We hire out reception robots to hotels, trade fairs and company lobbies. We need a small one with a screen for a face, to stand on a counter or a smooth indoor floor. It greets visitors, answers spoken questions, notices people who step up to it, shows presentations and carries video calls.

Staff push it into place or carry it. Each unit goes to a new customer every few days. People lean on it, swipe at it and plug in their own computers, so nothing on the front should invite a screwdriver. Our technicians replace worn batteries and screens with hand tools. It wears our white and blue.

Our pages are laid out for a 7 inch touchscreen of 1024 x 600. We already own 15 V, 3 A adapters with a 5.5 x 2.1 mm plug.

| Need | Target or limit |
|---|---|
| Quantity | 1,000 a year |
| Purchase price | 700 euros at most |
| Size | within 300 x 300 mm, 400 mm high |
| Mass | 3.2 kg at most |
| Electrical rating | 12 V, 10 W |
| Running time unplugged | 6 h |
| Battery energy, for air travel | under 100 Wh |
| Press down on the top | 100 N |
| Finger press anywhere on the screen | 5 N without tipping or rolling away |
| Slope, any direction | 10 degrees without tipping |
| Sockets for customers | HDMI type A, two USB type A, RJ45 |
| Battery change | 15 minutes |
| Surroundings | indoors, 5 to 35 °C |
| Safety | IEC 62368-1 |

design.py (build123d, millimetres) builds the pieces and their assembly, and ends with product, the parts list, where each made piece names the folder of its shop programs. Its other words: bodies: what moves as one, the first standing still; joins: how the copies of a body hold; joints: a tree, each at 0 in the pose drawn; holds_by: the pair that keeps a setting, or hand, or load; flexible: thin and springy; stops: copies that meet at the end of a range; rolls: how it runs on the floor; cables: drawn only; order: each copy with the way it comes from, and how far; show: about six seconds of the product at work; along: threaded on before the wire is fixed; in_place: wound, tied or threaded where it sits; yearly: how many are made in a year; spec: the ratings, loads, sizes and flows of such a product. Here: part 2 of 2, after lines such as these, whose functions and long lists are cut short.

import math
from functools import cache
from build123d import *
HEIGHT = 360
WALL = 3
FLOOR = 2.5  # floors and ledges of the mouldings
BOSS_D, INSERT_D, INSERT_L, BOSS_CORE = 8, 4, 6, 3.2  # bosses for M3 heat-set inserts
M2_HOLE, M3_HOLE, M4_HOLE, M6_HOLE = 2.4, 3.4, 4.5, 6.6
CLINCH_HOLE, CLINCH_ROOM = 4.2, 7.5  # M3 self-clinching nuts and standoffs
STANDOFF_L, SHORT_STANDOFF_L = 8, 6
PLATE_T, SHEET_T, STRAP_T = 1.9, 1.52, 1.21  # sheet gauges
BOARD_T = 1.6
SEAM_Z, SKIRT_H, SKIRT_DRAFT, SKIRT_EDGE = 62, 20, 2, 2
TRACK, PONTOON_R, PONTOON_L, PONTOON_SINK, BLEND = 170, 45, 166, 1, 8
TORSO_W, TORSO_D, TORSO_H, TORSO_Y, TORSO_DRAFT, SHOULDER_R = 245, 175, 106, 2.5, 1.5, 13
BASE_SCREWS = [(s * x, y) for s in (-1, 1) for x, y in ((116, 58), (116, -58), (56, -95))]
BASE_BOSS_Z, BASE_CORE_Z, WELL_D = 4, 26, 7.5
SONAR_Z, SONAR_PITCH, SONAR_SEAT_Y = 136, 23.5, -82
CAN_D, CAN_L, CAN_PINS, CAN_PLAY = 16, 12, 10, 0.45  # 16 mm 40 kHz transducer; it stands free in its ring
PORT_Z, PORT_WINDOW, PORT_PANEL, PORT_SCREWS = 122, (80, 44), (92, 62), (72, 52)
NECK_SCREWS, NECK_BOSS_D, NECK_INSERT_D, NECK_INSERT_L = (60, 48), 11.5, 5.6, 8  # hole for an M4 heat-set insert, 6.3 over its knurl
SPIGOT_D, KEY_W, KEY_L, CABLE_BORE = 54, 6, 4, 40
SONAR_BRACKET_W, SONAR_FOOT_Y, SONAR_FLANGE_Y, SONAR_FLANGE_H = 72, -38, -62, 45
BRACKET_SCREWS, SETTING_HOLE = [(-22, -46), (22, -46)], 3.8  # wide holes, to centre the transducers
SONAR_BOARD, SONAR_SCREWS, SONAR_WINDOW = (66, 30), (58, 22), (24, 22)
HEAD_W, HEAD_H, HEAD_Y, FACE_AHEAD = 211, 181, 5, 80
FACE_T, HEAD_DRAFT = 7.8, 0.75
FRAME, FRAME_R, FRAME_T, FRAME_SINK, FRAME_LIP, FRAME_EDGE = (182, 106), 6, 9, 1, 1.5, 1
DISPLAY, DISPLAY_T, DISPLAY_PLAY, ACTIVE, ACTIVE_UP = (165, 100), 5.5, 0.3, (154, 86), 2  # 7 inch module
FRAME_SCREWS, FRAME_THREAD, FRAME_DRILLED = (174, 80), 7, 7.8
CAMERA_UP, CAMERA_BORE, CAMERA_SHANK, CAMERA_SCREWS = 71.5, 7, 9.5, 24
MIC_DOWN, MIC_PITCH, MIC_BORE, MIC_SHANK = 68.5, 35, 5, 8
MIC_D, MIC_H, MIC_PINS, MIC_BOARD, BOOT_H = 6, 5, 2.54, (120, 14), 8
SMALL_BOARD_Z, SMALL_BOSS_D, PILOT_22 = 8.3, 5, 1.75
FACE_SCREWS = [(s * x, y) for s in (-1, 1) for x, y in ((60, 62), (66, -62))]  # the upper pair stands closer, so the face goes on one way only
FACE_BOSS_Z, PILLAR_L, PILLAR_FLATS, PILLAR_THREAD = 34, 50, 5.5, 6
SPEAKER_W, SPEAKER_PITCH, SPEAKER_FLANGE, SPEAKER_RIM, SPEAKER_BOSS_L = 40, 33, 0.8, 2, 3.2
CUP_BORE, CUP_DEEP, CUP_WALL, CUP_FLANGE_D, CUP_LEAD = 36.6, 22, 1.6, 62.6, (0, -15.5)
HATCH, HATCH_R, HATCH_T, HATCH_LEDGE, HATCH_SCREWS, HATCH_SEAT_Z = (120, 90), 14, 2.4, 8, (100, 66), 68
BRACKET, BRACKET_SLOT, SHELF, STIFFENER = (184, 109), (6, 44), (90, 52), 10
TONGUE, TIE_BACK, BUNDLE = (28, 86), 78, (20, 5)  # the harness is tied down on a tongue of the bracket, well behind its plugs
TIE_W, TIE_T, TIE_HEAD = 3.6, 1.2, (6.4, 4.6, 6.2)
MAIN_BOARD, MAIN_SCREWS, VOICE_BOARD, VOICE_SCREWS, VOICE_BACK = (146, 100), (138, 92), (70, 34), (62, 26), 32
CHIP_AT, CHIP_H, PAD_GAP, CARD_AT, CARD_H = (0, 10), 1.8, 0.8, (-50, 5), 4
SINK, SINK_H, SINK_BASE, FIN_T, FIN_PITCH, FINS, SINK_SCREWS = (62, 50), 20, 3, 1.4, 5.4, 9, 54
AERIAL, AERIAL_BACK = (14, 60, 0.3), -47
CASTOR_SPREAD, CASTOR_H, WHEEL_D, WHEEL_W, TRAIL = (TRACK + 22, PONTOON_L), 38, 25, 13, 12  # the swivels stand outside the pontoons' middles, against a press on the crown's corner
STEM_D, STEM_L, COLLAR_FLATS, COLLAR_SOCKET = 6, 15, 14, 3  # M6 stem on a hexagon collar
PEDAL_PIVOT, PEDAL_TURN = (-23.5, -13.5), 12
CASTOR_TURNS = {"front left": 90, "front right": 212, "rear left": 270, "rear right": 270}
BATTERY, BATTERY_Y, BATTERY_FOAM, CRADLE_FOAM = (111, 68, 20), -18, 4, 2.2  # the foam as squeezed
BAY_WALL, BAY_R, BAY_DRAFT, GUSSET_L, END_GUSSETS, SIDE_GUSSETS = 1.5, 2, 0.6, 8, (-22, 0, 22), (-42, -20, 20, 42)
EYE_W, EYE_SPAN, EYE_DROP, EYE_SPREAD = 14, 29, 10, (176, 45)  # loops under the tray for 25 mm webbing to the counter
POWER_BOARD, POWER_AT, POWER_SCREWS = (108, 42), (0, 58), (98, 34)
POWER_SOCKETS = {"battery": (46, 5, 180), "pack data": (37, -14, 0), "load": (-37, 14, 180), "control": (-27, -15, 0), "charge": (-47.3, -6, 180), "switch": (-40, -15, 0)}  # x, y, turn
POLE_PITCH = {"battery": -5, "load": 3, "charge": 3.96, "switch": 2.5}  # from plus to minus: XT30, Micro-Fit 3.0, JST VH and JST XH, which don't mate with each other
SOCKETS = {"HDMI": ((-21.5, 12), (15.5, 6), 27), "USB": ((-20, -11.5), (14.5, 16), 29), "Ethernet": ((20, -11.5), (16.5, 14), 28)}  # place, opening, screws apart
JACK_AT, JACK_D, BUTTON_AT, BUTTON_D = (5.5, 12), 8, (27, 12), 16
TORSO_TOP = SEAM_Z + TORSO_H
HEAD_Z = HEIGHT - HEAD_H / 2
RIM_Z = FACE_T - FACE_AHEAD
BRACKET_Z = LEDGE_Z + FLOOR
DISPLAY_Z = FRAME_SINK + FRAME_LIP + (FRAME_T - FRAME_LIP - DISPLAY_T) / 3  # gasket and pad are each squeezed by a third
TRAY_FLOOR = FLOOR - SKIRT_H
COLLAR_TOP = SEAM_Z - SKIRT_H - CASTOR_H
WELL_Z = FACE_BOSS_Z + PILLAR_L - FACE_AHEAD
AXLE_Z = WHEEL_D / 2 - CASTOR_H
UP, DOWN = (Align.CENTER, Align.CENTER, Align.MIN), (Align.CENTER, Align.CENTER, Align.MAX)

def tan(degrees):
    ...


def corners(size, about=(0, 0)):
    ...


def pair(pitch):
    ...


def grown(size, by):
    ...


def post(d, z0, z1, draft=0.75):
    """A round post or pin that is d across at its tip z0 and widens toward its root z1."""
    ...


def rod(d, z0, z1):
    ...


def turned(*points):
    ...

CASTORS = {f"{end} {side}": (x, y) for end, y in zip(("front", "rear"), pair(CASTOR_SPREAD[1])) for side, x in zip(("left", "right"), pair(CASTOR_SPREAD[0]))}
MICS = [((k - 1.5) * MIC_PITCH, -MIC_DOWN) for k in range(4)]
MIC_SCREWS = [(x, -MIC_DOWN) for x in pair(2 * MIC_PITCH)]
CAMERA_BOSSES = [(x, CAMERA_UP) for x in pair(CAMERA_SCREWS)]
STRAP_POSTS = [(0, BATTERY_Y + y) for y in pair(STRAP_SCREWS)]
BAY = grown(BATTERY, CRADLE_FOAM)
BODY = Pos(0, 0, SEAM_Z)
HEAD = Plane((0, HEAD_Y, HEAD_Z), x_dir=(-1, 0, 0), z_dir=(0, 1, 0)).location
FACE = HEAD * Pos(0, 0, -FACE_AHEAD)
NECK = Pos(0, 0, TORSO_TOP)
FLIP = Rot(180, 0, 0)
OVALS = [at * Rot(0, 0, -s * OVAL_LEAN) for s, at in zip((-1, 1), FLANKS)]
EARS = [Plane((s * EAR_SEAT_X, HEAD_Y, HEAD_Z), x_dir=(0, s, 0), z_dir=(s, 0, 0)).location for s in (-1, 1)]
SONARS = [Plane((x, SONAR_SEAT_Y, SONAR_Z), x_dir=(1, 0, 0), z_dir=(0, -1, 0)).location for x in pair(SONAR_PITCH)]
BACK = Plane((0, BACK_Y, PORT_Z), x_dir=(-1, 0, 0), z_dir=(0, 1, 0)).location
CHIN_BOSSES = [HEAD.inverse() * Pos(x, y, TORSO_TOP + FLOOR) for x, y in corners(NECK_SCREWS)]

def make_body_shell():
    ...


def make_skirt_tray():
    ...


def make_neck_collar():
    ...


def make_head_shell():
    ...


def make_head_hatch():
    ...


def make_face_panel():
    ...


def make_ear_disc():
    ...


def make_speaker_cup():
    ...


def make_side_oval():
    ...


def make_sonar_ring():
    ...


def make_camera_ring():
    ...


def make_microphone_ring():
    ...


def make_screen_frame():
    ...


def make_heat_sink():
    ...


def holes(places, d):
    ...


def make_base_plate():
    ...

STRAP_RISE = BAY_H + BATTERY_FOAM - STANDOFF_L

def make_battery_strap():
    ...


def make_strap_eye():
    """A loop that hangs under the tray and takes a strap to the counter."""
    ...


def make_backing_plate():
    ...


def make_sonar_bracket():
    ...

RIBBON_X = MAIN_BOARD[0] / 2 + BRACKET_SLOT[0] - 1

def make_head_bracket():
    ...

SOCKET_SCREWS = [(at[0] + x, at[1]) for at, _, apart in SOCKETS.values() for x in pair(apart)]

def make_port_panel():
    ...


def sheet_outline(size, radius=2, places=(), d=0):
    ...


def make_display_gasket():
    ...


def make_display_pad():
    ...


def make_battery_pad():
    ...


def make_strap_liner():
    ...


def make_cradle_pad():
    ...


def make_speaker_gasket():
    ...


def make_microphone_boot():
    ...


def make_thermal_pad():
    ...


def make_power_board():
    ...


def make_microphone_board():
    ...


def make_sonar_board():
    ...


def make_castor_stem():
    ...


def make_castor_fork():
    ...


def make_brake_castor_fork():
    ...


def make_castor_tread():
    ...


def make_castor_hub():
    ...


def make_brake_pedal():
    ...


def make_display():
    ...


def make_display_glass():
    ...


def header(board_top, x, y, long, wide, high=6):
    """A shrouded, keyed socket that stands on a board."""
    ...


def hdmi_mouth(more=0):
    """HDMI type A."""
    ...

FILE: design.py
def hdmi_receptacle(x, y, long, wide, high):
    with BuildPart() as socket:
        with Locations((x, y, BOARD_T)):
            Box(long, wide, high, align=UP)
        with BuildSketch(Plane((x, y, BOARD_T + 2))):
            add(hdmi_mouth())
        extrude(amount=high, mode=Mode.SUBTRACT)
    return socket.part


MAIN_SOCKETS = {"supply": (35, -43, 10, 6), "control": (49, -43, 14, 4.5), "sonar": (52, -34, 10, 4.5), "HDMI": (-3, -43, 15.2, 5.75, 10), "USB": (-28, -43, 22, 5), "Ethernet": (19, -43, 18, 5),
                "display": (64, 8, 6, 32), "touch": (64, -20, 5, 10), "speaker 1": (54, 43, 7, 5), "speaker 2": (-54, 43, 7, 5), "camera": (14, 44, 16, 4.5), "voice": (-14, 44, 12, 4.5)}
CARD, CARD_IN, CARD_SCREWS = (30, 51), 3, [(x, 23) for x in pair(24)]  # Mini PCIe
SINK_POSTS = [(CHIP_AT[0] + x, CHIP_AT[1]) for x in pair(SINK_SCREWS)]
CARD_POSTS = [(CARD_AT[0] + x, CARD_AT[1] + y) for x, y in CARD_SCREWS]
RADIO_AT = (44, -22)


@cache
def make_main_board():
    with BuildPart() as board:
        extrude(sheet_outline(MAIN_BOARD, 3, corners(MAIN_SCREWS), 3.2), amount=BOARD_T)
        for x, y, long, wide, high in [(*CHIP_AT, 21, 21, CHIP_H), (-8, -24, 13, 11, 1), (8, -24, 13, 11, 1), (25, -24, 11, 13, 1), (44, 20, 9, 9, 1), (44, 4, 7, 7, 3), (*RADIO_AT, 12, 12, 2),
                                       (CARD_AT[0], CARD_AT[1] - CARD[1] / 2, CARD[0] + 2, 2 * CARD_IN, CARD_H + 2), (-24, -26, 14, 15, 1.8)]:  # processor, memory, supply, radio, card socket, SIM holder
            with Locations((x, y, BOARD_T)):
                Box(long, wide, high, align=UP)
        with Locations((*CARD_AT, BOARD_T + CARD_H)):
            Box(*CARD, 1, align=UP, mode=Mode.SUBTRACT)
        for name, place in MAIN_SOCKETS.items():
            add(hdmi_receptacle(*place) if name == "HDMI" else header(BOARD_T, *place))
        for places, d, high in ((SINK_POSTS, 3, CHIP_H + PAD_GAP), (CARD_POSTS, 2, CARD_H)):
            with Locations(*places):
                add(rod(d + 2.5, BOARD_T, BOARD_T + high))
                add(rod(d, 0, BOARD_T + high), mode=Mode.SUBTRACT)
    return board.part


PLUG_L = {"HDMI": 41, "USB": 7, "Ethernet": 7}  # from the socket's floor to where the lead leaves
HDMI_NOSE, HDMI_GRIP = 9, (20, 10, 26)
PLUG_OVERSIZE = 0.04


def make_hdmi_plug():
    with BuildPart() as plug:
        extrude(hdmi_mouth(PLUG_OVERSIZE / 2), amount=HDMI_NOSE, dir=(0, 0, 1))
        with BuildSketch(Plane.XY.offset(HDMI_NOSE)):
            RectangleRounded(*HDMI_GRIP[:2], 3)
        extrude(amount=HDMI_GRIP[2])
        add(post(7, PLUG_L["HDMI"], HDMI_NOSE + HDMI_GRIP[2], 5))
    return plug.part


def board_plug(name):
    """A crimp housing of 2 mm pitch, with its key."""
    long, wide = MAIN_SOCKETS[name][2:]
    with BuildPart() as plug:
        Box(long - 1.2 + PLUG_OVERSIZE, wide - 1.2 + PLUG_OVERSIZE, PLUG_L[name], align=UP)
        with Locations((0, 0, PLUG_L[name])):
            Box(long, wide, 1.5, align=DOWN)
        with Locations((0, 0.5 - wide / 2, PLUG_L[name])):
            Box(1.8, 1, PLUG_L[name] - 1.5, align=DOWN)
    return plug.part


def make_usb_plug():
    return board_plug("USB")


def make_ethernet_plug():
    return board_plug("Ethernet")


def make_4g_card():
    with BuildPart() as card:
        extrude(sheet_outline(CARD, 0.5, CARD_SCREWS, M2_HOLE), amount=1)
        with Locations((0, -3, 1)):
            Box(28, 32, 2.4, align=UP)
        with Locations((0, 18, 1)):
            Cylinder(1, 1.3, align=UP)
    return card.part


VOICE_SOCKETS = {"microphones": (14, 10, 14, 4.5), "main": (-14, 10, 12, 4.5)}


def make_voice_board():
    with BuildPart() as board:
        extrude(sheet_outline(VOICE_BOARD, 2, corners(VOICE_SCREWS), 3.2), amount=BOARD_T)
        with Locations((-9, -5, BOARD_T), (9, -5, BOARD_T)):
            Box(12, 12, 1.4, align=UP)
        for place in VOICE_SOCKETS.values():
            add(header(BOARD_T, *place))
    return board.part


def make_camera_module():
    with BuildPart() as camera:
        extrude(sheet_outline((CAMERA_SCREWS + 7, 20), 1.5, [(x, 0) for x in pair(CAMERA_SCREWS)], M2_HOLE), amount=BOARD_T)
        Box(10, 10, SMALL_BOARD_Z - WALL - 0.5, align=DOWN)
        add(rod(CAMERA_BORE - 0.4, -SMALL_BOARD_Z, 0))
        add(turned((0, -SMALL_BOARD_Z), (2.4, -SMALL_BOARD_Z), (1, 0.8 - SMALL_BOARD_Z), (0, 0.8 - SMALL_BOARD_Z)), mode=Mode.SUBTRACT)
        add(header(BOARD_T, 0, 2, 12, 4, 4))
    return camera.part


def make_microphone():
    with BuildPart() as capsule:
        Cylinder(MIC_D / 2, MIC_H, align=UP)
        Cylinder(2.2, MIC_H + 0.2, align=UP)  # dust cloth
        with GridLocations(MIC_PINS, 0, 2, 1):
            Cylinder(0.2, 2, align=DOWN)
    return capsule.part


def make_transducer():
    with BuildPart() as can:
        add(turned((0, 0), (CAN_D / 2, 0), (CAN_D / 2, CAN_L - 0.5), (CAN_D / 2 - 0.5, CAN_L), (CAN_D / 2 - 1.3, CAN_L), (CAN_D / 2 - 1.3, CAN_L - 0.6), (CAN_D / 2 - 0.6, CAN_L - 0.6), (CAN_D / 2 - 0.6, 3), (0, 3)))
        with GridLocations(0, CAN_PINS, 1, 2):
            Cylinder(0.5, BOARD_T + 1, align=DOWN)
    return can.part


def make_transducer_cone():
    r = CAN_D / 2 - 0.6
    return turned((0, 3), (r, 3), (r, CAN_L - 0.6), (r - 0.7, CAN_L - 0.6), (r - 0.7, 5), (2, 5), (4.5, 8.5), (4, 8.5), (0.8, 6.5), (0, 7))


TAG_PITCH, TAG_Y = 6, -15.2


def make_speaker():
    with BuildPart() as speaker:
        add(turned((0, -18), (14, -18), (14, -16), (15, -16), (15, -10), (14, -10), (14, -8), (16.5, -8), (17.9, 0), (19.5, 0), (19.5, SPEAKER_RIM), (17, SPEAKER_RIM), (15.5, 1.2), (5.6, -4.5), (3, -3), (0, -2.5)))
        with BuildSketch():
            RectangleRounded(SPEAKER_W, SPEAKER_W, 3.4)
            Circle(17, mode=Mode.SUBTRACT)
            add(holes(corners((SPEAKER_PITCH, SPEAKER_PITCH)), 3.2), mode=Mode.SUBTRACT)
        extrude(amount=SPEAKER_FLANGE)
        with Locations(*[(x, TAG_Y, -8) for x in pair(TAG_PITCH)]):
            Box(2.4, 3.4, 1.2, align=DOWN)
    return speaker.part


def make_aerial():
    with BuildPart() as film:
        Box(*AERIAL, align=UP)
    return film.part


def make_battery():
    with BuildPart() as pack:
        Box(*BATTERY, align=UP)
        fillet(pack.edges().filter_by(Axis.Y), 8)
    return pack.part


SOCKET_DEEP = 24


def panel_socket(kind):
    _, opening, apart = SOCKETS[kind]
    with BuildPart() as socket:
        with BuildSketch():
            SlotCenterToCenter(apart, 8)
        extrude(amount=-7)
        Box(opening[0] + 4, opening[1] + 3, SOCKET_DEEP, align=DOWN)
        with GridLocations(apart, 0, 2, 1):
            add(rod(3, -7, 0), mode=Mode.SUBTRACT)
        if kind == "USB":  # two type A mouths
            with GridLocations(0, 8.5, 1, 2):
                Box(12.5, 5.1, 9, align=DOWN, mode=Mode.SUBTRACT)
            with Locations((0, -3.2, -0.5), (0, 5.3, -0.5)):
                Box(11.1, 1.8, 9, align=DOWN)
        elif kind == "HDMI":
            extrude(hdmi_mouth(), amount=-7, dir=(0, 0, 1), mode=Mode.SUBTRACT)
        else:  # RJ45
            with BuildSketch():
                with Locations((0, 1.5)):
                    Rectangle(11.9, 6.9)
                with Locations((0, -3.4)):
                    Rectangle(6.2, 3.4)
            extrude(amount=-14, mode=Mode.SUBTRACT)
    return socket.part


def make_hdmi_socket():
    return panel_socket("HDMI")


def make_usb_socket():
    return panel_socket("USB")


def make_ethernet_socket():
    return panel_socket("Ethernet")


def make_charge_socket():
    with BuildPart() as jack:  # 5.5 x 2.1
        add(turned((0, -13), (3.25, -13), (3.25, -8), (JACK_D / 2, -8), (JACK_D / 2, 0), (5, 0), (5, 2), (2.85, 2), (2.85, -7.5), (1, -7.5), (1, 0.5), (0, 0.5)))
    return jack.part


def nut(flats, bore, high):
    with BuildPart() as part:
        with BuildSketch():
            RegularPolygon(flats / 2, 6, major_radius=False)
            Circle(bore / 2, mode=Mode.SUBTRACT)
        extrude(amount=high)
    return part.part


BUTTON_TRAVEL, BUTTON_DEEP = 2.5, 33


def make_switch_body():
    with BuildPart() as body:
        add(turned((0, -26), (7, -26), (7, -15), (BUTTON_D / 2, -15), (BUTTON_D / 2, 0), (9, 0), (9, 1.2), (8.2, 2), (6.1, 2), (6.1, -0.6 - BUTTON_TRAVEL), (0, -0.6 - BUTTON_TRAVEL)))
        with GridLocations(4, 0, 3, 1):
            with Locations((0, 0, -26)):
                Box(0.5, 2.8, BUTTON_DEEP - 26, align=DOWN)
    return body.part


def make_switch_button():
    return turned((0, -0.5), (6, -0.5), (6, 2), (5.7, 2.3), (0, 2.3))


def make_grommet():
    r = CABLE_BORE / 2
    return turned((r - 4, 2.2), (r + 4, 2.2), (r + 4, 0), (r, 0), (r, -PLATE_T), (r + 4, -PLATE_T), (r + 4, -PLATE_T - 2.2), (r - 4, -PLATE_T - 2.2))


def make_harness_tie():
    loop = BUNDLE[0], BUNDLE[1] + SHEET_T
    with BuildPart() as tie:
        with BuildSketch():
            with Locations((0, loop[1] / 2)):
                RectangleRounded(*grown(loop, TIE_T), TIE_T)
                Rectangle(*loop, mode=Mode.SUBTRACT)
        extrude(amount=TIE_W / 2, both=True)
        with Locations((0, loop[1] + TIE_HEAD[1] / 2)):
            Box(*TIE_HEAD)
    return tie.part


# ---------------------------------------------------------------- bought: fasteners

@cache
def pan_screw(d, length):
    head, high = {2: (4, 1.6), 2.2: (4.2, 1.8), 3: (5.6, 2.4)}[d]
    with BuildPart() as screw:
        add(turned((0, -length), (0.38 * d, -length), (d / 2, 0.12 * d - length), (d / 2, 0), (head / 2, 0), (head / 2, 0.45 * high), (0.29 * head, high), (0, high)))
        with Locations((0, 0, high)):
            with PolarLocations(0, 2, angular_range=180):
                Box(0.52 * head, 0.12 * head, 0.55 * high, align=DOWN, mode=Mode.SUBTRACT)
    return screw.part


def make_neck_screw():
    with BuildPart() as screw:
        add(turned((0, -16), (1.55, -16), (2, -15.5), (2, 0), (3.5, 0), (3.5, 3.6), (3.15, 4), (0, 4)))
        with BuildSketch(Plane.XY.offset(4)):
            RegularPolygon(1.5, 6, major_radius=False)
        extrude(amount=-2.2, mode=Mode.SUBTRACT)
    return screw.part


def bush(outside, bore, z0, z1):
    return turned((bore / 2, z0), (outside / 2, z0), (outside / 2, z1), (bore / 2, z1))


def make_clinch_nut():
    return turned((1.5, -0.9), (CLINCH_HOLE / 2, -0.9), (CLINCH_HOLE / 2, 0), (3.15, 0), (3.15, 1.5), (1.5, 1.5))


def make_face_pillar():
    with BuildPart() as pillar:
        add(nut(PILLAR_FLATS, 3, PILLAR_L))
        add(turned((0, -PILLAR_THREAD), (1.2, -PILLAR_THREAD), (1.5, 0.3 - PILLAR_THREAD), (1.5, PILLAR_L - PILLAR_THREAD), (0, PILLAR_L - PILLAR_THREAD)))
    return pillar.part


def make_castor_nut():
    with BuildPart() as lock_nut:
        add(nut(10, STEM_D, 5.2))
        add(turned((STEM_D / 2, 5.2), (4.7, 5.2), (4.7, 6.3), (4, 7), (STEM_D / 2, 7)))
    return lock_nut.part


# ---------------------------------------------------------------- places

DECK = BODY * Pos(0, 0, TRAY_FLOOR)
BACKING = NECK * Pos(0, 0, -WALL)
SONAR_FOOT = BACKING * Pos(0, 0, -PLATE_T)
SONAR_FLANGE = Plane((0, SONAR_FLANGE_Y + PLATE_T, SONAR_Z), x_dir=(1, 0, 0), z_dir=(0, -1, 0)).location
SONAR_PCB = SONAR_FLANGE * Pos(0, 0, STANDOFF_L + BOARD_T) * Rot(0, 180, 0)
PORTS = BACK * Rot(-TORSO_DRAFT, 0, 0)
PANEL = PORTS * Pos(0, 0, -WALL - SHEET_T)
CHASSIS = FACE * Pos(0, 0, BRACKET_Z)
MAIN = CHASSIS * Pos(0, 0, STANDOFF_L)
TIE = CHASSIS * Pos(0, -BRACKET[1] / 2, TIE_BACK)
SHELF_UNDER = CHASSIS * Plane((0, BRACKET[1] / 2 - SHEET_T, VOICE_BACK), x_dir=(-1, 0, 0), z_dir=(0, 1, 0)).location
VOICE = SHELF_UNDER * Pos(0, 0, SHORT_STANDOFF_L)
MIC_PCB = FACE * Pos(0, -MIC_DOWN, SMALL_BOARD_Z)
CAMERA = FACE * Pos(0, CAMERA_UP, SMALL_BOARD_Z)
POWER = DECK * Pos(*POWER_AT, STANDOFF_L)
PACK = DECK * Pos(0, BATTERY_Y, BATTERY_FOAM)
CRADLE_PADS = [PACK * Rot(0, 0, 90 * k) * Pos(BAY[k % 2] / 2 - BATTERY[2] / 2 * tan(BAY_DRAFT), 0, BATTERY[2] / 2) * Rot(0, BAY_DRAFT - 90, 0) for k in range(4)]
PLUGS = {name: MAIN * Pos(*MAIN_SOCKETS[name][:2], BOARD_T + 2) for name in PLUG_L}
SPEAKERS = [at * Pos(0, 0, -SPEAKER_BOSS_L - SPEAKER_FLANGE) for at in EARS]
AERIALS = [HEAD * Pos(s * (HEAD_W / 2 - WALL - (AERIAL_BACK - RIM_Z) * tan(HEAD_DRAFT)), 0, AERIAL_BACK) * Rot(0, -s * (90 + HEAD_DRAFT), 0) for s in (1, -1)]
SWIVELS = {name: Pos(*at, CASTOR_H) * Rot(0, 0, CASTOR_TURNS[name]) for name, at in CASTORS.items()}
FRONT, REAR = list(SWIVELS)[:2], list(SWIVELS)[2:]
WHEEL = Location((-TRAIL, 0, AXLE_Z), (90, 0, 0))
PEDAL = Pos(PEDAL_PIVOT[0], 0, PEDAL_PIVOT[1])

if __name__ == "__main__":
    insert, clinch_nut = bush(INSERT_D, 3, -INSERT_L, 0), make_clinch_nut()
    standoff, short_standoff = (bush(CLINCH_HOLE, 3, 0, length) for length in (STANDOFF_L, SHORT_STANDOFF_L))
    stem, tread, hub = make_castor_stem(), make_castor_tread(), make_castor_hub()
    assembly = Compound(children=[
        BODY * make_body_shell(),  # Body shell-1
        BODY * make_skirt_tray(),  # Skirt tray-1
        NECK * make_neck_collar(),  # Neck collar-1
        HEAD * make_head_shell(),  # Head shell-1
        HEAD * make_head_hatch(),  # Head hatch-1
        FACE * make_face_panel(),  # Face panel-1
        FACE * Pos(0, 0, FRAME_SINK) * make_screen_frame(),  # Screen frame-1
        FACE * Pos(0, CAMERA_UP) * FLIP * make_camera_ring(),  # Camera ring-1
        *[FACE * Pos(*at) * FLIP * make_microphone_ring() for at in MICS],  # Microphone ring
        *[at * make_ear_disc() for at in EARS],  # Ear disc
        *[at * make_side_oval() for at in OVALS],  # Side oval
        *[at * make_sonar_ring() for at in SONARS],  # Sonar ring
        FACE * Pos(0, 0, FRAME_SINK + FRAME_LIP) * make_display_gasket(),  # Display gasket-1
        FACE * Pos(0, 0, DISPLAY_Z) * make_display(),  # Display-1
        FACE * Pos(0, ACTIVE_UP, DISPLAY_Z) * make_display_glass(),  # Display glass-1
        FACE * Pos(0, 0, DISPLAY_Z + DISPLAY_T) * make_display_pad(),  # Display pad-1
        CHASSIS * make_head_bracket(),  # Head bracket-1
        *[CHASSIS * Pos(*at, SHEET_T) * pan_screw(3, 10) for at in corners(FRAME_SCREWS)],  # Frame screw
        *[CHASSIS * Pos(*at) * standoff for at in corners(MAIN_SCREWS)],  # Main standoff
        TIE * make_harness_tie(),  # Harness tie-1
        MAIN * make_main_board(),  # Main board-1
        *[MAIN * Pos(*at, BOARD_T) * pan_screw(3, 6) for at in corners(MAIN_SCREWS)],  # Main screw
        PLUGS["HDMI"] * make_hdmi_plug(),  # HDMI plug-1
        PLUGS["USB"] * make_usb_plug(),  # USB plug-1
        PLUGS["Ethernet"] * make_ethernet_plug(),  # Ethernet plug-1
        MAIN * Pos(*CHIP_AT, BOARD_T + CHIP_H) * make_thermal_pad(),  # Thermal pad-1
        MAIN * Pos(*CHIP_AT, BOARD_T + CHIP_H + PAD_GAP) * make_heat_sink(),  # Heat sink-1
        *[MAIN * Pos(*at, BOARD_T + CHIP_H + PAD_GAP + SINK_BASE) * pan_screw(3, 6) for at in SINK_POSTS],  # Sink screw
        MAIN * Pos(*CARD_AT, BOARD_T + CARD_H) * make_4g_card(),  # 4G card-1
        *[MAIN * Pos(*at, BOARD_T + CARD_H + 1) * pan_screw(2, 5) for at in CARD_POSTS],  # Card screw
        *[SHELF_UNDER * Pos(*at) * short_standoff for at in corners(VOICE_SCREWS)],  # Voice standoff
        VOICE * make_voice_board(),  # Voice board-1
        *[VOICE * Pos(*at, BOARD_T) * pan_screw(3, 6) for at in corners(VOICE_SCREWS)],  # Voice screw
        CAMERA * make_camera_module(),  # Camera module-1
        *[FACE * Pos(*at, SMALL_BOARD_Z + BOARD_T) * pan_screw(2.2, 6.5) for at in CAMERA_BOSSES],  # Camera screw
        MIC_PCB * make_microphone_board(),  # Microphone board-1
        *[FACE * Pos(*at, SMALL_BOARD_Z) * FLIP * make_microphone() for at in MICS],  # Microphone
        *[FACE * Pos(*at, (WALL + SMALL_BOARD_Z - BOOT_H) / 2) * make_microphone_boot() for at in MICS],  # Microphone boot
        *[FACE * Pos(*at, SMALL_BOARD_Z + BOARD_T) * pan_screw(2.2, 6.5) for at in MIC_SCREWS],  # Microphone screw
        *[FACE * Pos(*at, FACE_BOSS_Z) * insert for at in FACE_SCREWS],  # Face insert
        *[FACE * Pos(*at, FACE_BOSS_Z) * make_face_pillar() for at in FACE_SCREWS],  # Face pillar
        *[HEAD * Pos(*at, WELL_Z + FLOOR) * pan_screw(3, 8) for at in FACE_SCREWS],  # Face screw
        *[HEAD * Pos(*at, HATCH_SEAT_Z) * insert for at in corners(HATCH_SCREWS)],  # Hatch insert
        *[HEAD * Pos(*at, HATCH_SEAT_Z + FLOOR) * pan_screw(3, 8) for at in corners(HATCH_SCREWS)],  # Hatch screw
        *[at * make_speaker_gasket() for at in SPEAKERS],  # Speaker gasket
        *[at * make_speaker() for at in SPEAKERS],  # Speaker
        *[at * make_speaker_cup() for at in SPEAKERS],  # Speaker cup
        *[at * Pos(*p, -CUP_WALL) * FLIP * pan_screw(2.2, 6.5) for at in SPEAKERS for p in corners((SPEAKER_PITCH, SPEAKER_PITCH))],  # Speaker screw
        *[at * make_aerial() for at in AERIALS],  # Aerial
        *[HEAD * at * FLIP * bush(NECK_INSERT_D, 4, -NECK_INSERT_L, 0) for at in CHIN_BOSSES],  # Neck insert
        BACKING * make_backing_plate(),  # Backing plate-1
        BACKING * make_grommet(),  # Grommet-1
        *[BACKING * Pos(*at, -PLATE_T) * FLIP * make_neck_screw() for at in corners(NECK_SCREWS)],  # Neck screw
        *[BACKING * Pos(*at) * clinch_nut for at in BRACKET_SCREWS],  # Backing nut
        SONAR_FOOT * make_sonar_bracket(),  # Sonar bracket-1
        *[SONAR_FOOT * Pos(*at, -PLATE_T) * FLIP * pan_screw(3, 6) for at in BRACKET_SCREWS],  # Bracket screw
        *[SONAR_FLANGE * Pos(*at) * standoff for at in corners(SONAR_SCREWS)],  # Sonar standoff
        SONAR_PCB * make_sonar_board(),  # Sonar board-1
        *[SONAR_PCB * Pos(x, 0) * FLIP * make_transducer() for x in pair(SONAR_PITCH)],  # Transducer
        *[SONAR_PCB * Pos(x, 0) * FLIP * make_transducer_cone() for x in pair(SONAR_PITCH)],  # Transducer cone
        *[SONAR_PCB * Pos(*at) * FLIP * pan_screw(3, 6) for at in corners(SONAR_SCREWS)],  # Sonar screw
        PANEL * make_port_panel(),  # Port panel-1
        *[PANEL * Pos(*at) * FLIP * clinch_nut for at in corners(PORT_SCREWS)],  # Panel nut
        *[PORTS * Pos(*at) * pan_screw(3, 8) for at in corners(PORT_SCREWS)],  # Panel screw
        PANEL * Pos(*SOCKETS["HDMI"][0]) * make_hdmi_socket(),  # HDMI socket-1
        PANEL * Pos(*SOCKETS["USB"][0]) * make_usb_socket(),  # USB socket-1
        PANEL * Pos(*SOCKETS["Ethernet"][0]) * make_ethernet_socket(),  # Ethernet socket-1
        *[PANEL * Pos(*at, SHEET_T) * pan_screw(3, 8) for at in SOCKET_SCREWS],  # Socket screw
        PANEL * Pos(*JACK_AT, SHEET_T) * make_charge_socket(),  # Charge socket-1
        PANEL * Pos(*JACK_AT) * FLIP * nut(13, JACK_D, 4),  # Charge socket nut-1
        PANEL * Pos(*BUTTON_AT, SHEET_T) * make_switch_body(),  # Power switch-1
        PANEL * Pos(*BUTTON_AT, SHEET_T) * make_switch_button(),  # Power button-1
        PANEL * Pos(*BUTTON_AT) * FLIP * nut(19, BUTTON_D, 3),  # Power switch nut-1
        *[BODY * Pos(*at, BASE_BOSS_Z) * FLIP * insert for at in BASE_SCREWS],  # Base insert
        *[BODY * Pos(*at, BASE_BOSS_Z - FLOOR) * FLIP * pan_screw(3, 8) for at in BASE_SCREWS],  # Base screw
        DECK * make_base_plate(),  # Base plate-1
        *[DECK * Pos(*at, PLATE_T) * make_castor_nut() for at in CASTORS.values()],  # Castor nut
        *[DECK * Pos(*at) * standoff for at in STRAP_POSTS + corners(POWER_SCREWS, POWER_AT)],  # Base standoff
        *[DECK * Pos(*at, PLATE_T) * clinch_nut for at in corners(EYE_SPREAD)],  # Eye nut
        *[BODY * Pos(x, 0, -SKIRT_H) * make_strap_eye() for x in pair(EYE_SPREAD[0])],  # Strap eye
        *[BODY * Pos(*at, -SKIRT_H - STRAP_T) * FLIP * pan_screw(3, 8) for at in corners(EYE_SPREAD)],  # Eye screw
        *[DECK * Pos(x, BATTERY_Y) * make_battery_pad() for x in pair(70)],  # Battery pad
        *[at * make_cradle_pad() for at in CRADLE_PADS],  # Cradle pad
        PACK * make_battery(),  # Battery-1
        DECK * Pos(0, BATTERY_Y, STANDOFF_L) * make_battery_strap(),  # Battery strap-1
        DECK * Pos(0, BATTERY_Y, STANDOFF_L + STRAP_RISE) * FLIP * make_strap_liner(),  # Strap liner-1
        *[DECK * Pos(*at, STANDOFF_L + STRAP_T) * pan_screw(3, 6) for at in STRAP_POSTS],  # Strap screw
        POWER * make_power_board(),  # Power board-1
        *[POWER * Pos(*at, BOARD_T) * pan_screw(3, 6) for at in corners(POWER_SCREWS)],  # Power screw
        *[Pos(*CASTORS[name], CASTOR_H) * stem for name in FRONT],  # Castor stem
        *[SWIVELS[name] * make_castor_fork() for name in FRONT],  # Castor fork
        *[SWIVELS[name] * WHEEL * hub for name in FRONT],  # Castor hub
        *[SWIVELS[name] * WHEEL * tread for name in FRONT],  # Castor tread
        *[Pos(*CASTORS[name], CASTOR_H) * stem for name in REAR],  # Brake castor stem
        *[SWIVELS[name] * make_brake_castor_fork() for name in REAR],  # Brake castor fork
        *[SWIVELS[name] * WHEEL * hub for name in REAR],  # Brake castor hub
        *[SWIVELS[name] * WHEEL * tread for name in REAR],  # Brake castor tread
        *[SWIVELS[name] * PEDAL * make_brake_pedal() for name in REAR],  # Brake pedal
    ])


# ---------------------------------------------------------------- cables

X, Y, Z = Vector(1, 0, 0), Vector(0, 1, 0), Vector(0, 0, 1)


def spot(frame, *at):
    return (frame * Pos(*at)).position


def cable(d, colour, *stations):
    return {"d": d, "finish": f"{colour} plastic", "through": [["frame", list(Vector(at)), list(Vector(way).normalized())] for at, way in stations]}


def into_main(name, beside=0, free=14):
    at = spot(MAIN, MAIN_SOCKETS[name][0] + beside, MAIN_SOCKETS[name][1], BOARD_T + 2)
    return [(at + Y * free, -Y), (at, -Y)]


# Up the neck and round a loop to the tie, so that the face draws out plugged: y, z and heading from the vertical
TIED = spot(TIE, 0, SHEET_T + BUNDLE[1] / 2, 0)
HEAD_LOOP = [(0, TORSO_TOP - 10, 0), (0, TORSO_TOP + 12, 0), (16, 199.5, 78), (44, 207, 68), (70, 240, 0), (53, 257, -90), (36, 240, -180), (TIED.Y + 3, TIED.Z, -90), (TIED.Y - 3, TIED.Z, -90)]
LANES = {"USB": (7.4, -0.2), "HDMI": (2.6, 0), "Ethernet": (-2.2, -0.2), "red": (-5.6, -1.1), "black": (-5.6, 1.1), "control": (-8.3, 1.2)}  # across and up in the bundle
BELOW_NECK = TORSO_TOP - 28
# The speakers' and aerials' leads are about 350 long and lie in a coil, so they are still slack when the face has drawn the neck's harness taut
SPEAKER_COIL = ((64, 54), (33, HEAD_Z + 4), 23)  # out from the centre plane at its two ends, y and z of its axis, radius
AERIAL_COIL = ((44, 36), (26, HEAD_Z + 6), 18)
COIL_QUARTERS = 6
FAN_L = 40  # two arcs within this length lead each cable from the tie into line with its socket

def harness(lane, socket, beside=0):
    ways = [Z.rotate(Axis.X, -heading) for _, _, heading in HEAD_LOOP]
    loop = [(Vector(lane[0], y, z) + way.cross(X) * lane[1], way) for (y, z, _), way in zip(HEAD_LOOP, ways)]
    tied, end = loop[-1][0], into_main(socket, beside)[-1][0] + Y * PLUG_L.get(socket, 0)
    in_line = Vector(end.X, max(end.Y, TIED.Y - FAN_L), end.Z)
    chord = (in_line - tied).normalized()
    return [*loop, ((tied + in_line) / 2, Y - chord * 2 * chord.Y), (in_line, -Y)] + [(end, -Y)] * (end.Y < in_line.Y)


def over_battery(x, lane):
    """A loop that lets the base down 80 plugged."""
    return [((x, -34, 90), -Y), ((x, -50, 105), Z), ((x, -30, 119), Y), ((*lane, BELOW_NECK), Z)]


def on_power(name, pole=0):
    x, y, turn = POWER_SOCKETS[name]
    return spot(POWER * Pos(x, y) * Rot(0, 0, turn), pole * POLE_PITCH.get(name, 0) / 2, 0, BOARD_T + 5)


def on_voice(name):
    return spot(VOICE, *VOICE_SOCKETS[name][:2], BOARD_T + 2)


def port_lead(name, d, colour):
    start, lane = spot(PANEL, *SOCKETS[name][0], -SOCKET_DEEP), LANES[name]
    across = lane[0] - start.X
    rise = [((*lane, BELOW_NECK), Z)] if start.Z < PORT_Z else []
    return cable(d, colour, (start, -Y), ((start.X + 0.7 * across, 24, start.Z + 1.5), (across / 45, -1, 0.15)), *rise, *harness(lane, name))


def pack_lead(d, colour, x, socket):
    """Out of the pack's top and over the bay's wall to a plug on the power board."""
    start = spot(PACK, x, BATTERY[1] / 2 - 5, BATTERY[2])
    return cable(d, colour, (start, Z), (Vector((x + socket.X) / 2, (start.Y + socket.Y) / 2, start.Z + 17), Y), (socket + Z * 12, -Z), (socket, -Z))


def pole_leads(pole, colour):
    """One pole of the battery's, the main board's, the charge socket's and the switch's leads."""
    beside = 2 * pole
    battery, load, charge, switch = (on_power(name, pole) for name in POLE_PITCH)
    jack = spot(PANEL, JACK_AT[0] + beside, JACK_AT[1], SHEET_T - 13)
    tab = spot(PANEL, BUTTON_AT[0] - beside - 2, BUTTON_AT[1], SHEET_T - BUTTON_DEEP)
    return [pack_lead(2, colour, battery.X - 2, battery),
            cable(2, colour, (load, Z), (load + Z * 12, Z), ((-26 - beside, 44, 84), (0.5, -1, 0.1)), *over_battery(-beside - 4, LANES[colour]), *harness(LANES[colour], "supply", beside)),
            cable(1.6, colour, (jack, -Y), (jack + (0, -20, 0), -Y), ((-36, 26 - beside, 138), -X), ((-98 - beside, 26, 114), -Z), ((-66, 50 - beside, 88), X + Y * 0.4), (charge + Z * 12, -Z), (charge, -Z)),
            cable(1.2, "yellow", (tab, -Y), ((-46, 39 - beside, 130), -X), ((-86 - beside, 36, 110), -Z), ((-56, 38 - beside, 84), X), (switch + Z * 10, -Z), (switch, -Z))]


def coil(inward, ends, centre, radius, first, beside=0):
    """Loose turns parallel to the ear: they start rearward at the top (first = 1) or the bottom (-1), and end toward the face."""
    spokes = [(Z * first).rotate(Axis.X, -90 * first * k) for k in range(COIL_QUARTERS + 1)]
    pitch = (ends[0] - ends[1]) / COIL_QUARTERS
    return [(Vector(beside, *centre) + inward * (k * pitch - ends[0]) + spoke * radius, spoke.cross(X) * first * radius * math.pi / 2 + inward * pitch) for k, spoke in enumerate(spokes)]


def speaker_lead(frame, name, side, colour):
    """A drop of glue shuts the cup's hole round the two leads; it isn't drawn"""
    tag, hole = spot(frame, side * TAG_PITCH / 2, TAG_Y - 1, -9.2), spot(frame, side * 0.6, CUP_LEAD[1], -CUP_DEEP + 1)
    inward = X if tag.X < 0 else -X
    return cable(1, colour, (tag, inward), (hole, inward), (hole + inward * 6, inward), *coil(inward, *SPEAKER_COIL, -1, 0.6 * side), *into_main(name, -side, 30))


def sonar_lead(k, colour):
    pin, lane = 2 * k - 3, (-7.6 - 1.3 * (k % 2), -1.9 + 1.2 * (k // 2))
    start = spot(SONAR_PCB, 0, -pin, BOARD_T + 3)
    return cable(1.2, colour, (start, Y), (start + Y * 22, Y), ((lane[0], -14, BELOW_NECK - 1.5 * lane[1]), Y + Z * 0.4), *harness(lane, "sonar", pin))


def aerial_lead(frame, end):
    start = spot(frame, 0, 26, AERIAL[2])
    inward = X if start.X < 0 else -X
    return cable(1.1, "black", (start, inward), (start + inward * 38 + Y * 41, inward + Y * 0.7), *coil(inward, *AERIAL_COIL, 1), (end + Y * 10, -Y), (end, -Y))


def display_ribbon(name, up):
    start = spot(FACE, RIBBON_X, up, DISPLAY_Z + DISPLAY_T)
    return cable(0.4, "white", (start, Y), (start + Y * 26, Y), *into_main(name, free=12))


def cables():
    control = on_power("control")
    camera, row = spot(CAMERA, 0, 2, BOARD_T + 2), spot(MIC_PCB, 0, 0, BOARD_T + 3)
    return [*pole_leads(-1, "red"), *pole_leads(1, "black"),
            pack_lead(2.5, "grey", 34, on_power("pack data")),
            cable(2.5, "grey", (control, Z), (control + Z * 12, Z), (control + (4, -20, 27), (0.2, -1, 0.1)), *over_battery(-14, LANES["control"]), *harness(LANES["control"], "control")),
            *[sonar_lead(k, colour) for k, colour in enumerate(("red", "yellow", "white", "black"))],
            port_lead("HDMI", 5, "black"), port_lead("USB", 4.5, "black"), port_lead("Ethernet", 4.5, "blue"),
            *[speaker_lead(frame, f"speaker {n}", side, colour) for n, frame in enumerate(SPEAKERS, 1) for side, colour in ((-1, "red"), (1, "black"))],
            aerial_lead(AERIALS[0], spot(MAIN, *RADIO_AT, BOARD_T + 2)), aerial_lead(AERIALS[1], spot(MAIN, CARD_AT[0], CARD_AT[1] + 18, BOARD_T + CARD_H + 2.3)),
            display_ribbon("display", 8), display_ribbon("touch", -14),
            cable(0.4, "white", (camera, Y), (camera + (0, 12, 6), Y + Z * 0.3), (camera + (0, 50, 1), Y - Z * 0.4), (camera + (-8, 62, -16), -Z), *into_main("camera", free=34)),
            cable(2.5, "grey", (on_voice("main"), Z), (on_voice("main") + (0, 11, 11), Y), (on_voice("main") + (4, 28, -6), -Z), *into_main("voice", free=32)),
            cable(2.5, "black", (row, Y), (row + (-8, 14, 0), Y - X), (row + (-44, 34, 12), Y * 0.6 - X + Z * 0.6), ((-60, -10, HEAD_Z - 20), Z), ((-42, -2, HEAD_Z + 56), X * 0.6 + Z),
                  (on_voice("microphones") + (0, 10, 12), -Y), (on_voice("microphones"), -Z))]


# ---------------------------------------------------------------- the product

WHITE, BLUE = "#f2f3f5 paint", "#0a6fd0 paint"
CASTOR = "swivel castor, stem M6 x 15, 25 x 13 rubber, 15 kg"
BRAKE_CASTOR = "swivel castor with brake, stem M6 x 15, 25 x 13 rubber, 15 kg"
LCD = "7 inch LCD module with capacitive touch, 1024 x 600, 165 x 100, 2 W"
TRANSDUCER = "ultrasonic transducer 16 x 12, 40 kHz"
SWITCH = "momentary metal push switch, 16 mm barrel, 24 V 3 A"


def made(folder, material, finish):
    return {"folder": folder, "material": material, "finish": finish}


def unit(name, material, finish, grams, threads=()):
    return {"bought": name, "material": material, "finish": finish, "grams": grams, **({"threads": list(threads)} if threads else {})}


def thread(d, pitch, at, z0, z1, male=False):
    return {"male": male, "d": d, "pitch": pitch, "from": [*at, z0], "to": [*at, z1]}


def socket_unit(kind, name, grams):
    return unit(name, "PVC", "black plastic", grams, [thread(3, 0.5, (x, 0), 0, -7) for x in pair(SOCKETS[kind][2])])


def copies(name, count, first=1):
    return [f"{name}-{k}" for k in range(first, first + count)]


def joined(names, other, how):
    return [[name, other, how] for name in names]


def put(names, way=None, travel=40):
    return {"put": [names] if isinstance(names, str) else names, **({"from": list(way), "travel": travel} if way is not None else {})}


def group(name, *steps):
    return {"group": name, "steps": list(steps)}


def castor_copies(k):
    kind, n = ("Castor", k + 1) if k < 2 else ("Brake castor", k - 1)
    return [f"{kind} {part}-{n}" for part in ("stem", "fork", "hub", "tread")] + [f"Brake pedal-{n}"] * (k >= 2)


def ear_groups(n, inward):
    return [group(f"cup {n}", put(f"Speaker cup-{n}"), put(f"Speaker gasket-{n}", -inward)),
            group(f"ear {n}", put(f"Ear disc-{n}"), put(f"Speaker-{n}", inward), put(f"@cup {n}", inward), put(copies("Speaker screw", 4, 4 * n - 3), inward))]


def axis(frame, way):
    return {"at": list(frame.position), "axis": list(spot(frame, *way) - frame.position)}


def castor_joints(name):
    joints = [{"name": f"{name} swivel", "type": "hinge", "on": "frame", "moves": f"{name} fork", **axis(SWIVELS[name], Z)},
              {"name": f"{name} wheel", "type": "hinge", "on": f"{name} fork", "moves": f"{name} wheel", **axis(SWIVELS[name] * Pos(-TRAIL, 0, AXLE_Z), Y)}]
    if name in REAR:
        n = REAR.index(name) + 1
        joints.append({"name": f"{name} brake", "type": "hinge", "on": f"{name} fork", "moves": f"{name} pedal", **axis(SWIVELS[name] * PEDAL, -Y), "range": [0, PEDAL_TURN],
                       "holds_by": [f"Brake pedal-{n}", f"Brake castor fork-{n}"]})
    return joints


PANEL_OUT = spot(PANEL, 0, 0, 1) - PANEL.position
PUSH = 300
TRAILING = {f"{name} swivel": 270 - CASTOR_TURNS[name] for name in FRONT}
SCREWS = {"ISO7045 M3x6": ["Main screw", "Sink screw", "Voice screw", "Sonar screw", "Bracket screw", "Strap screw", "Power screw"], "ISO7045 M3x8": ["Face screw", "Hatch screw", "Panel screw", "Socket screw", "Base screw", "Eye screw"],
          "ISO7045 M3x10": ["Frame screw"], "ISO7045 M2x5": ["Card screw"], "ISO4762 M4x16": ["Neck screw"], "ISO7040 M6": ["Castor nut"],
          "TAPPING 2.2x6.5": ["Camera screw", "Microphone screw", "Speaker screw"], "INSERT M3x6": ["Face insert", "Hatch insert", "Base insert"],
          "CLINCH M3": ["Panel nut", "Backing nut", "Eye nut"], "STANDOFF M3x8": ["Main standoff", "Sonar standoff", "Base standoff"], "STANDOFF M3x6": ["Voice standoff"], "ISO4035 M8x1": ["Charge socket nut"],
          "JACK 5.5x2.1": ["Charge socket"]}

product = {
    "name": "Portable reception robot with screen head",
    "yearly": 1000,
    "pieces": {
        # The two shells round the lithium pack and its charger are flame-retardant
        "Body shell": made("body_shell", "ABS V0", WHITE),
        "Skirt tray": made("skirt_tray", "ABS V0", BLUE),
        "Neck collar": made("neck_collar", "ABS", WHITE),
        "Head shell": made("head_shell", "ABS", WHITE),
        "Head hatch": made("head_hatch", "ABS", WHITE),
        "Face panel": made("face_panel", "ABS", WHITE),
        "Ear disc": made("ear_disc", "ABS", BLUE),
        "Side oval": made("side_oval", "ABS", BLUE),
        "Speaker cup": made("speaker_cup", "ABS", "black plastic"),
        "Sonar ring": made("sonar_ring", "ABS", "black plastic"),
        "Screen frame": {**made("screen_frame", "aluminium 6061-T6", "#141416 anodised"), "threads": [thread(3, 0.5, at, FRAME_T, FRAME_T - FRAME_THREAD) for at in corners(FRAME_SCREWS)]},
        "Camera ring": made("camera_ring", "aluminium 6061-T6", "aluminium"),
        "Microphone ring": made("microphone_ring", "aluminium 6061-T6", "aluminium"),
        "Heat sink": made("heat_sink", "aluminium 6063-T6", "#141416 anodised"),
        "Head bracket": made("head_bracket", "aluminium 5052-H32", "aluminium"),
        "Backing plate": made("backing_plate", "aluminium 5052-H32", "aluminium"),
        "Sonar bracket": made("sonar_bracket", "aluminium 5052-H32", "aluminium"),
        "Base plate": made("base_plate", "aluminium 5052-H32", "aluminium"),
        "Port panel": made("port_panel", "aluminium 5052-H32", "#141416 anodised"),
        "Battery strap": made("battery_strap", "galvanised steel DX51D", "zinc steel"),
        "Strap eye": made("strap_eye", "galvanised steel DX51D", "zinc steel"),
        "Display gasket": made("display_gasket", "foam", "black foam"),
        "Display pad": made("display_pad", "foam", "black foam"),
        "Battery pad": made("battery_pad", "foam", "black foam"),
        "Strap liner": made("strap_liner", "foam", "black foam"),
        "Cradle pad": made("cradle_pad", "foam", "black foam"),
        "Speaker gasket": made("speaker_gasket", "foam", "black foam"),
        "Microphone boot": made("microphone_boot", "foam", "black foam"),
        "Thermal pad": made("thermal_pad", "silicone", "grey silicone"),
        "Power board": made("power_board", "FR4", "green"),
        "Microphone board": made("microphone_board", "FR4", "green"),
        "Sonar board": made("sonar_board", "FR4", "green"),
        "Display": unit(LCD, "ABS", "black plastic", 135),
        "Display glass": unit(LCD, "glass", "#1c9ee8 plastic", 33),
        "Main board": unit("Android main board 146 x 100, six-core ARM, 2 GB, 16 GB, Wi-Fi and Bluetooth, 2 x 3 W amplifier, power key input and power-off output, wide input 8 to 18 V, 12 V 6 W", "FR4", "#15502c plastic", 95,
                           [thread(3, 0.5, at, BOARD_T + CHIP_H + PAD_GAP, 0) for at in SINK_POSTS] + [thread(2, 0.4, at, BOARD_T + CARD_H, 0) for at in CARD_POSTS]),
        "4G card": unit("4G modem card, Mini PCIe 30 x 51, 3.3 V 1 W", "FR4", "tin", 10),
        "Voice board": unit("four-channel voice processing module 70 x 34, USB, 5 V 0.5 W", "FR4", "#15502c plastic", 14),
        "Camera module": unit("camera module 5 megapixel, 3.3 V 0.3 W", "FR4", "black plastic", 4),
        "Microphone": unit("electret microphone, 6 mm can on pins, 2 V 0.5 mA", "aluminium", "black", 0.4),
        "Transducer": unit(TRANSDUCER, "aluminium", "aluminium", 2),
        "Transducer cone": unit(TRANSDUCER, "ABS", "#26262a plastic", 0.6),
        "Speaker": unit("loudspeaker, 40 mm square frame, 4 ohm, 3 W", "zinc steel", "#303034 plastic", 44),
        "Aerial": unit("self-adhesive film antenna 60 x 14 with 0.35 m coaxial lead", "PET", "black plastic", 1),
        "Battery": unit("lithium-ion battery pack 12 V 7000 mAh, 3S2P 18650, with protection board, thermistor and data link", "PVC", "#2456b0 plastic", 320),
        "HDMI socket": socket_unit("HDMI", "panel socket HDMI type A with extension lead", 9),
        "USB socket": socket_unit("USB", "panel socket 2 x USB type A with a lead for a 10-pole board plug", 14),
        "Ethernet socket": socket_unit("Ethernet", "panel socket RJ45 with a lead for an 8-pole board plug", 12),
        "HDMI plug": unit("plug HDMI type A, moulded on the extension lead", "PVC", "black plastic", 9),
        "USB plug": unit("board plug, 10 poles at 2 mm, crimped", "PA6", "white plastic", 0.7),
        "Ethernet plug": unit("board plug, 8 poles at 2 mm, crimped", "PA6", "white plastic", 0.6),
        "Power switch": unit(SWITCH, "stainless steel 304", "stainless steel", 13.7, [thread(BUTTON_D, 1, (0, 0), 0, -15, True)]),
        "Power button": unit(SWITCH, "stainless steel 304", "stainless steel", 2.3),
        "Power switch nut": unit(SWITCH, "nickel brass", "nickel", 2.4, [thread(BUTTON_D, 1, (0, 0), 0, 3)]),
        "Grommet": unit("rubber grommet for a 40 mm hole, 40 x 32, 2 mm panel", "rubber", "black rubber", 6.9),
        "Harness tie": {**unit("nylon cable tie, 3.6 wide, closed round a flat bundle", "PA6", "white plastic", 0.7), "flexible": True},
        "Neck insert": unit("brass heat-set insert M4 x 8, 6.3 over the knurl, for a 5.6 hole", "brass", "brass", 1.1, [thread(4, 0.7, (0, 0), 0, -NECK_INSERT_L)]),
        "Face pillar": unit("brass spacer pillar M3, male-female, hexagon 5.5 x 50, stud 6 long", "brass", "brass", 11.1,
                            [thread(3, 0.5, (0, 0), 0, -PILLAR_THREAD, True), thread(3, 0.5, (0, 0), PILLAR_L, PILLAR_L - PILLAR_THREAD)]),
        **{f"{kind} {part}": unit(name, material, finish, grams, [thread(STEM_D, 1, (0, 0), COLLAR_TOP, COLLAR_TOP + STEM_L, True)] * (part == "stem"))
           for kind, name in (("Castor", CASTOR), ("Brake castor", BRAKE_CASTOR))
           for part, material, finish, grams in (("stem", "zinc steel", "zinc steel", 19), ("fork", "zinc steel", "zinc steel", 18), ("hub", "PP", "#b9babc plastic", 2.5), ("tread", "rubber", "#55565a rubber", 3))},
        "Brake pedal": unit(BRAKE_CASTOR, "zinc steel", "zinc steel", 4),
        **{name: {"bought": size} for size, names in SCREWS.items() for name in names},
    },
    "bodies": {
        "frame": ["Body shell-1"],
        **{f"{name} fork": castor_copies(k)[1:2] for k, name in enumerate(CASTORS)},
        **{f"{name} wheel": castor_copies(k)[2:4] for k, name in enumerate(CASTORS)},
        **{f"{name} pedal": [f"Brake pedal-{k + 1}"] for k, name in enumerate(REAR)},
        "button": ["Power button-1"],
    },
    "joins": [
        # Knurled inserts are melted in, clinch nuts and standoffs are swaged into their sheets: all stand as pressed
        *joined(copies("Face insert", 4), "Face panel-1", "press"),
        *joined(copies("Hatch insert", 4) + copies("Neck insert", 4), "Head shell-1", "press"),
        *joined(copies("Base insert", 6), "Body shell-1", "press"),
        *joined(copies("Main standoff", 4) + copies("Voice standoff", 4), "Head bracket-1", "press"),
        *joined(copies("Backing nut", 2), "Backing plate-1", "press"),
        *joined(copies("Sonar standoff", 4), "Sonar bracket-1", "press"),
        *joined(copies("Base standoff", 6) + copies("Eye nut", 4), "Base plate-1", "press"),
        *joined(copies("Panel nut", 4), "Port panel-1", "press"),
        *joined([f"{name} plug-1" for name in PLUGS], "Main board-1", "press"),
        *joined(["Camera ring-1", *copies("Microphone ring", 4)], "Face panel-1", "glue"),
        *joined(copies("Ear disc", 2) + copies("Aerial", 2), "Head shell-1", "glue"),
        *joined(copies("Side oval", 2) + copies("Sonar ring", 2), "Body shell-1", "glue"),
        *joined(copies("Microphone", 4), "Microphone board-1", "solder"),
        *joined(copies("Transducer", 2), "Sonar board-1", "solder"),
        # Pads and gaskets are self-adhesive; the thermal pad only clings to its sink
        ["Display pad-1", "Display-1", "glue"],
        ["Display gasket-1", "Screen frame-1", "glue"],
        *joined(copies("Battery pad", 2) + copies("Cradle pad", 4), "Skirt tray-1", "glue"),
        ["Strap liner-1", "Battery strap-1", "glue"],
        ["Thermal pad-1", "Heat sink-1", "glue"],
        ["Harness tie-1", "Head bracket-1", "tie"],
        *[[f"Speaker gasket-{n}", f"Speaker cup-{n}", "glue"] for n in (1, 2)],
    ],
    "joints": [
        *[joint for name in CASTORS for joint in castor_joints(name)],
        {"name": "power", "type": "slide", "on": "frame", "moves": "button", **axis(PANEL * Pos(*BUTTON_AT, SHEET_T), -Z), "range": [0, BUTTON_TRAVEL], "holds_by": ["Power button-1", "Power switch-1"]},
    ],
    "stops": [{"joint": f"{name} brake", "at": PEDAL_TURN, "between": [f"Brake pedal-{k + 1}", f"Brake castor tread-{k + 1}"]} for k, name in enumerate(REAR)],
    "rolls": {"along": [0, -1, 0], "wheels": [[f"{name} wheel", castor_copies(k)[3]] for k, name in enumerate(CASTORS) if name in REAR]},
    # Rails. There is no drive, so there is no stop button.
    #   Adapter, 15 V 3 A, outside: charge socket - red and black leads - power board J2 (JST VH) - 4 A fuse - a transistor that blocks a reversed plug - input transistors, which open above 17 V - system rail.
    #   Charge, 12.6 V 1.5 A: system rail - charger - 5 A fuse - J1 (XT30) - red and black leads - pack. It ends by itself; the pack's thermistor, by the grey lead on J5, stops it outside 0 to 45 C.
    #   System, 9 to 12.6 V from the pack (10.8 V, 76 Wh) or 15 V from the adapter, which then feeds the robot past the pack.
    #   Switched, 9 to 15 V, 0.9 A, 2 A peak: system rail - transistor - J4 (Micro-Fit) - red and black leads through the neck - main board, whose converters take 8 to 18 V.
    #   The rear button (yellow leads, J3, JST XH) works an on/off controller, which latches that transistor on, also through a restart, and passes a short press to the main board as its key.
    #   It switches off when the main board signals the end of its shutdown, when the button is held for 6.5 s, or under 7.8 V.
    #   Key, off, charge state and the pack's data link: J6 - grey lead of six cores through the neck - main board. All leads to the base unplug at the power board.
    #   5 V from the main board, 0.1 A: voice board (USB lead); up to 1 A more for the USB sockets.
    #   3.3 V and backlight from the main board, 3.4 W: display and touch (two ribbons), camera (ribbon), 4G card (its socket), sonar board (four cores through the neck, 3.3 V logic).
    #   3.3 V 2 mA from the voice board: microphone board (six cores). Speakers: the main board's amplifier, a twin lead each. Aerials: one for Wi-Fi and Bluetooth, one for 4G.
    "cables": cables(),
    "order": [
        group("bracket", put("Head bracket-1"), put(copies("Main standoff", 4), -Y), put(copies("Voice standoff", 4), -Z, 20)),
        group("microphones", put("Microphone board-1"), put(copies("Microphone", 4), -Y), put(copies("Microphone boot", 4), -Y)),
        group("sink", put("Heat sink-1"), put("Thermal pad-1", -Y)),
        group("screen", put("Screen frame-1"), put("Display gasket-1", Y), put(["Display-1", "Display glass-1"], Y), put("Display pad-1", Y)),
        group("face", put("Face panel-1"), put(copies("Face insert", 4), Y), put(copies("Face pillar", 4), Y), put(["Camera ring-1", *copies("Microphone ring", 4)], -Y),
              put("@screen", -Y), put("@bracket", Y, 90), put(copies("Frame screw", 4), Y, 100),
              put("Camera module-1", Y, 100), put(copies("Camera screw", 2), Y, 100), put("@microphones", Y, 100), put(copies("Microphone screw", 2), Y, 100),
              put("Main board-1", Y, 90), put(copies("Main screw", 4), Y, 90), put("@sink", Y, 90), put(copies("Sink screw", 2), Y, 90),
              {"put": ["4G card-1"], "path": [[0, 0, CARD_IN + 0.5], [0, 90, 0]]}, put(copies("Card screw", 2), Y, 90), put("Voice board-1", Z), put(copies("Voice screw", 4), Z),
              put([f"{name} plug-1" for name in PLUGS], Y, 90)),
        *ear_groups(1, X), *ear_groups(2, -X),
        group("head", put("Head shell-1"), put(copies("Hatch insert", 4), Y), put(copies("Neck insert", 4), -Z),
              *[{"put": [f"Aerial-{n}"], "path": [list(way * 6), [0, -60, 0]]} for n, way in ((1, X), (2, -X))], put("@ear 1", -X, 50), put("@ear 2", X, 50)),
        group("sonar", put("Sonar board-1"), *[put([f"Transducer-{n}", f"Transducer cone-{n}"], -Y) for n in (1, 2)]),
        group("ranger", put("Sonar bracket-1"), put(copies("Sonar standoff", 4), Y, 20), put("@sonar", -Y), put(copies("Sonar screw", 4), -Y)),
        group("backing", put("Backing plate-1"), put(copies("Backing nut", 2), Z), put("Grommet-1", Z)),
        group("ports", put("Port panel-1"), put(copies("Panel nut", 4), -PANEL_OUT), put(["Power switch-1", "Power button-1"], PANEL_OUT, 50), put("Power switch nut-1", -PANEL_OUT, 50),
              put("Charge socket-1", PANEL_OUT), put("Charge socket nut-1", -PANEL_OUT, 50), put(["HDMI socket-1", "USB socket-1", "Ethernet socket-1"], -PANEL_OUT, 50), put(copies("Socket screw", 6), PANEL_OUT)),
        group("deck", put("Base plate-1"), put(copies("Base standoff", 6), -Z), put(copies("Eye nut", 4), Z)),
        group("strap", put("Battery strap-1"), put("Strap liner-1", -Z)),
        group("base", put("Skirt tray-1"), put("@deck", Z), put(copies("Strap eye", 2), -Z), put(copies("Eye screw", 4), -Z), *[step for k in range(4) for step in (put(castor_copies(k), -Z), put(f"Castor nut-{k + 1}", Z))],
              put("Power board-1", Z), put(copies("Power screw", 4), Z), put(copies("Battery pad", 2), Z),
              *[{"put": [f"Cradle pad-{k + 1}"], "path": [list(way * 3), [0, 0, 40]]} for k, way in enumerate((-X, -Y, X, Y))],
              put("Battery-1", Z), put("@strap", Z), put(copies("Strap screw", 2), Z)),
        put("Body shell-1"), put(copies("Base insert", 6), -Z), put("Side oval-1", -X), put("Side oval-2", X), put(copies("Sonar ring", 2), -Y, 60),
        put("Neck collar-1", Z), put("@head", Z, 60),
        put("@backing", -Z, 120), put(copies("Neck screw", 4), -Z, 120),
        {"put": ["@ranger"], "path": [[0, 8, 0], [0, 0, -120]]}, put(copies("Bracket screw", 2), -Z, 120),
        {"put": ["@ports"], "path": [list(PANEL_OUT * -10), [0, 0, -110]]}, put(copies("Panel screw", 4), PANEL_OUT, 60),
        # All leads are plugged and the harness is tied while the face lies screen down on a stand before the chest
        put("@face", -Y, 130), put(copies("Face screw", 4), Y, 150), {"put": ["Harness tie-1"], "in_place": "tied"},
        put("Head hatch-1", Y, 60), put(copies("Hatch screw", 4), Y, 60),
        put("@base", -Z, 50), put(copies("Base screw", 6), -Z, 80),
    ],
    "show": [
        {"move": {"power": BUTTON_TRAVEL}, "seconds": 0.4}, {"light": True, "seconds": 0.4}, {"move": {"power": 0}, "seconds": 0.3},
        {"move": TRAILING, "seconds": 1.2}, {"move": {"roll": PUSH, **{f"{name} wheel": round(math.degrees(2 * PUSH / WHEEL_D)) for name in FRONT}}, "seconds": 2},
        {"move": {f"{name} swivel": outward for name, outward in zip(REAR, (90, -90))}, "seconds": 1}, {"move": {f"{name} brake": PEDAL_TURN for name in REAR}, "seconds": 0.8},
    ],
    "spec": {"size": [TRACK + 2 * PONTOON_R, None, HEIGHT], "grams": 2930, "volts": 12, "watts": 10, "run_hours": 6,
             "loads": [{"on": "Head shell-1", "newtons": 100, "way": [0, 0, -1], "at": [0, HEAD_Y - 20, HEIGHT]}]},
}
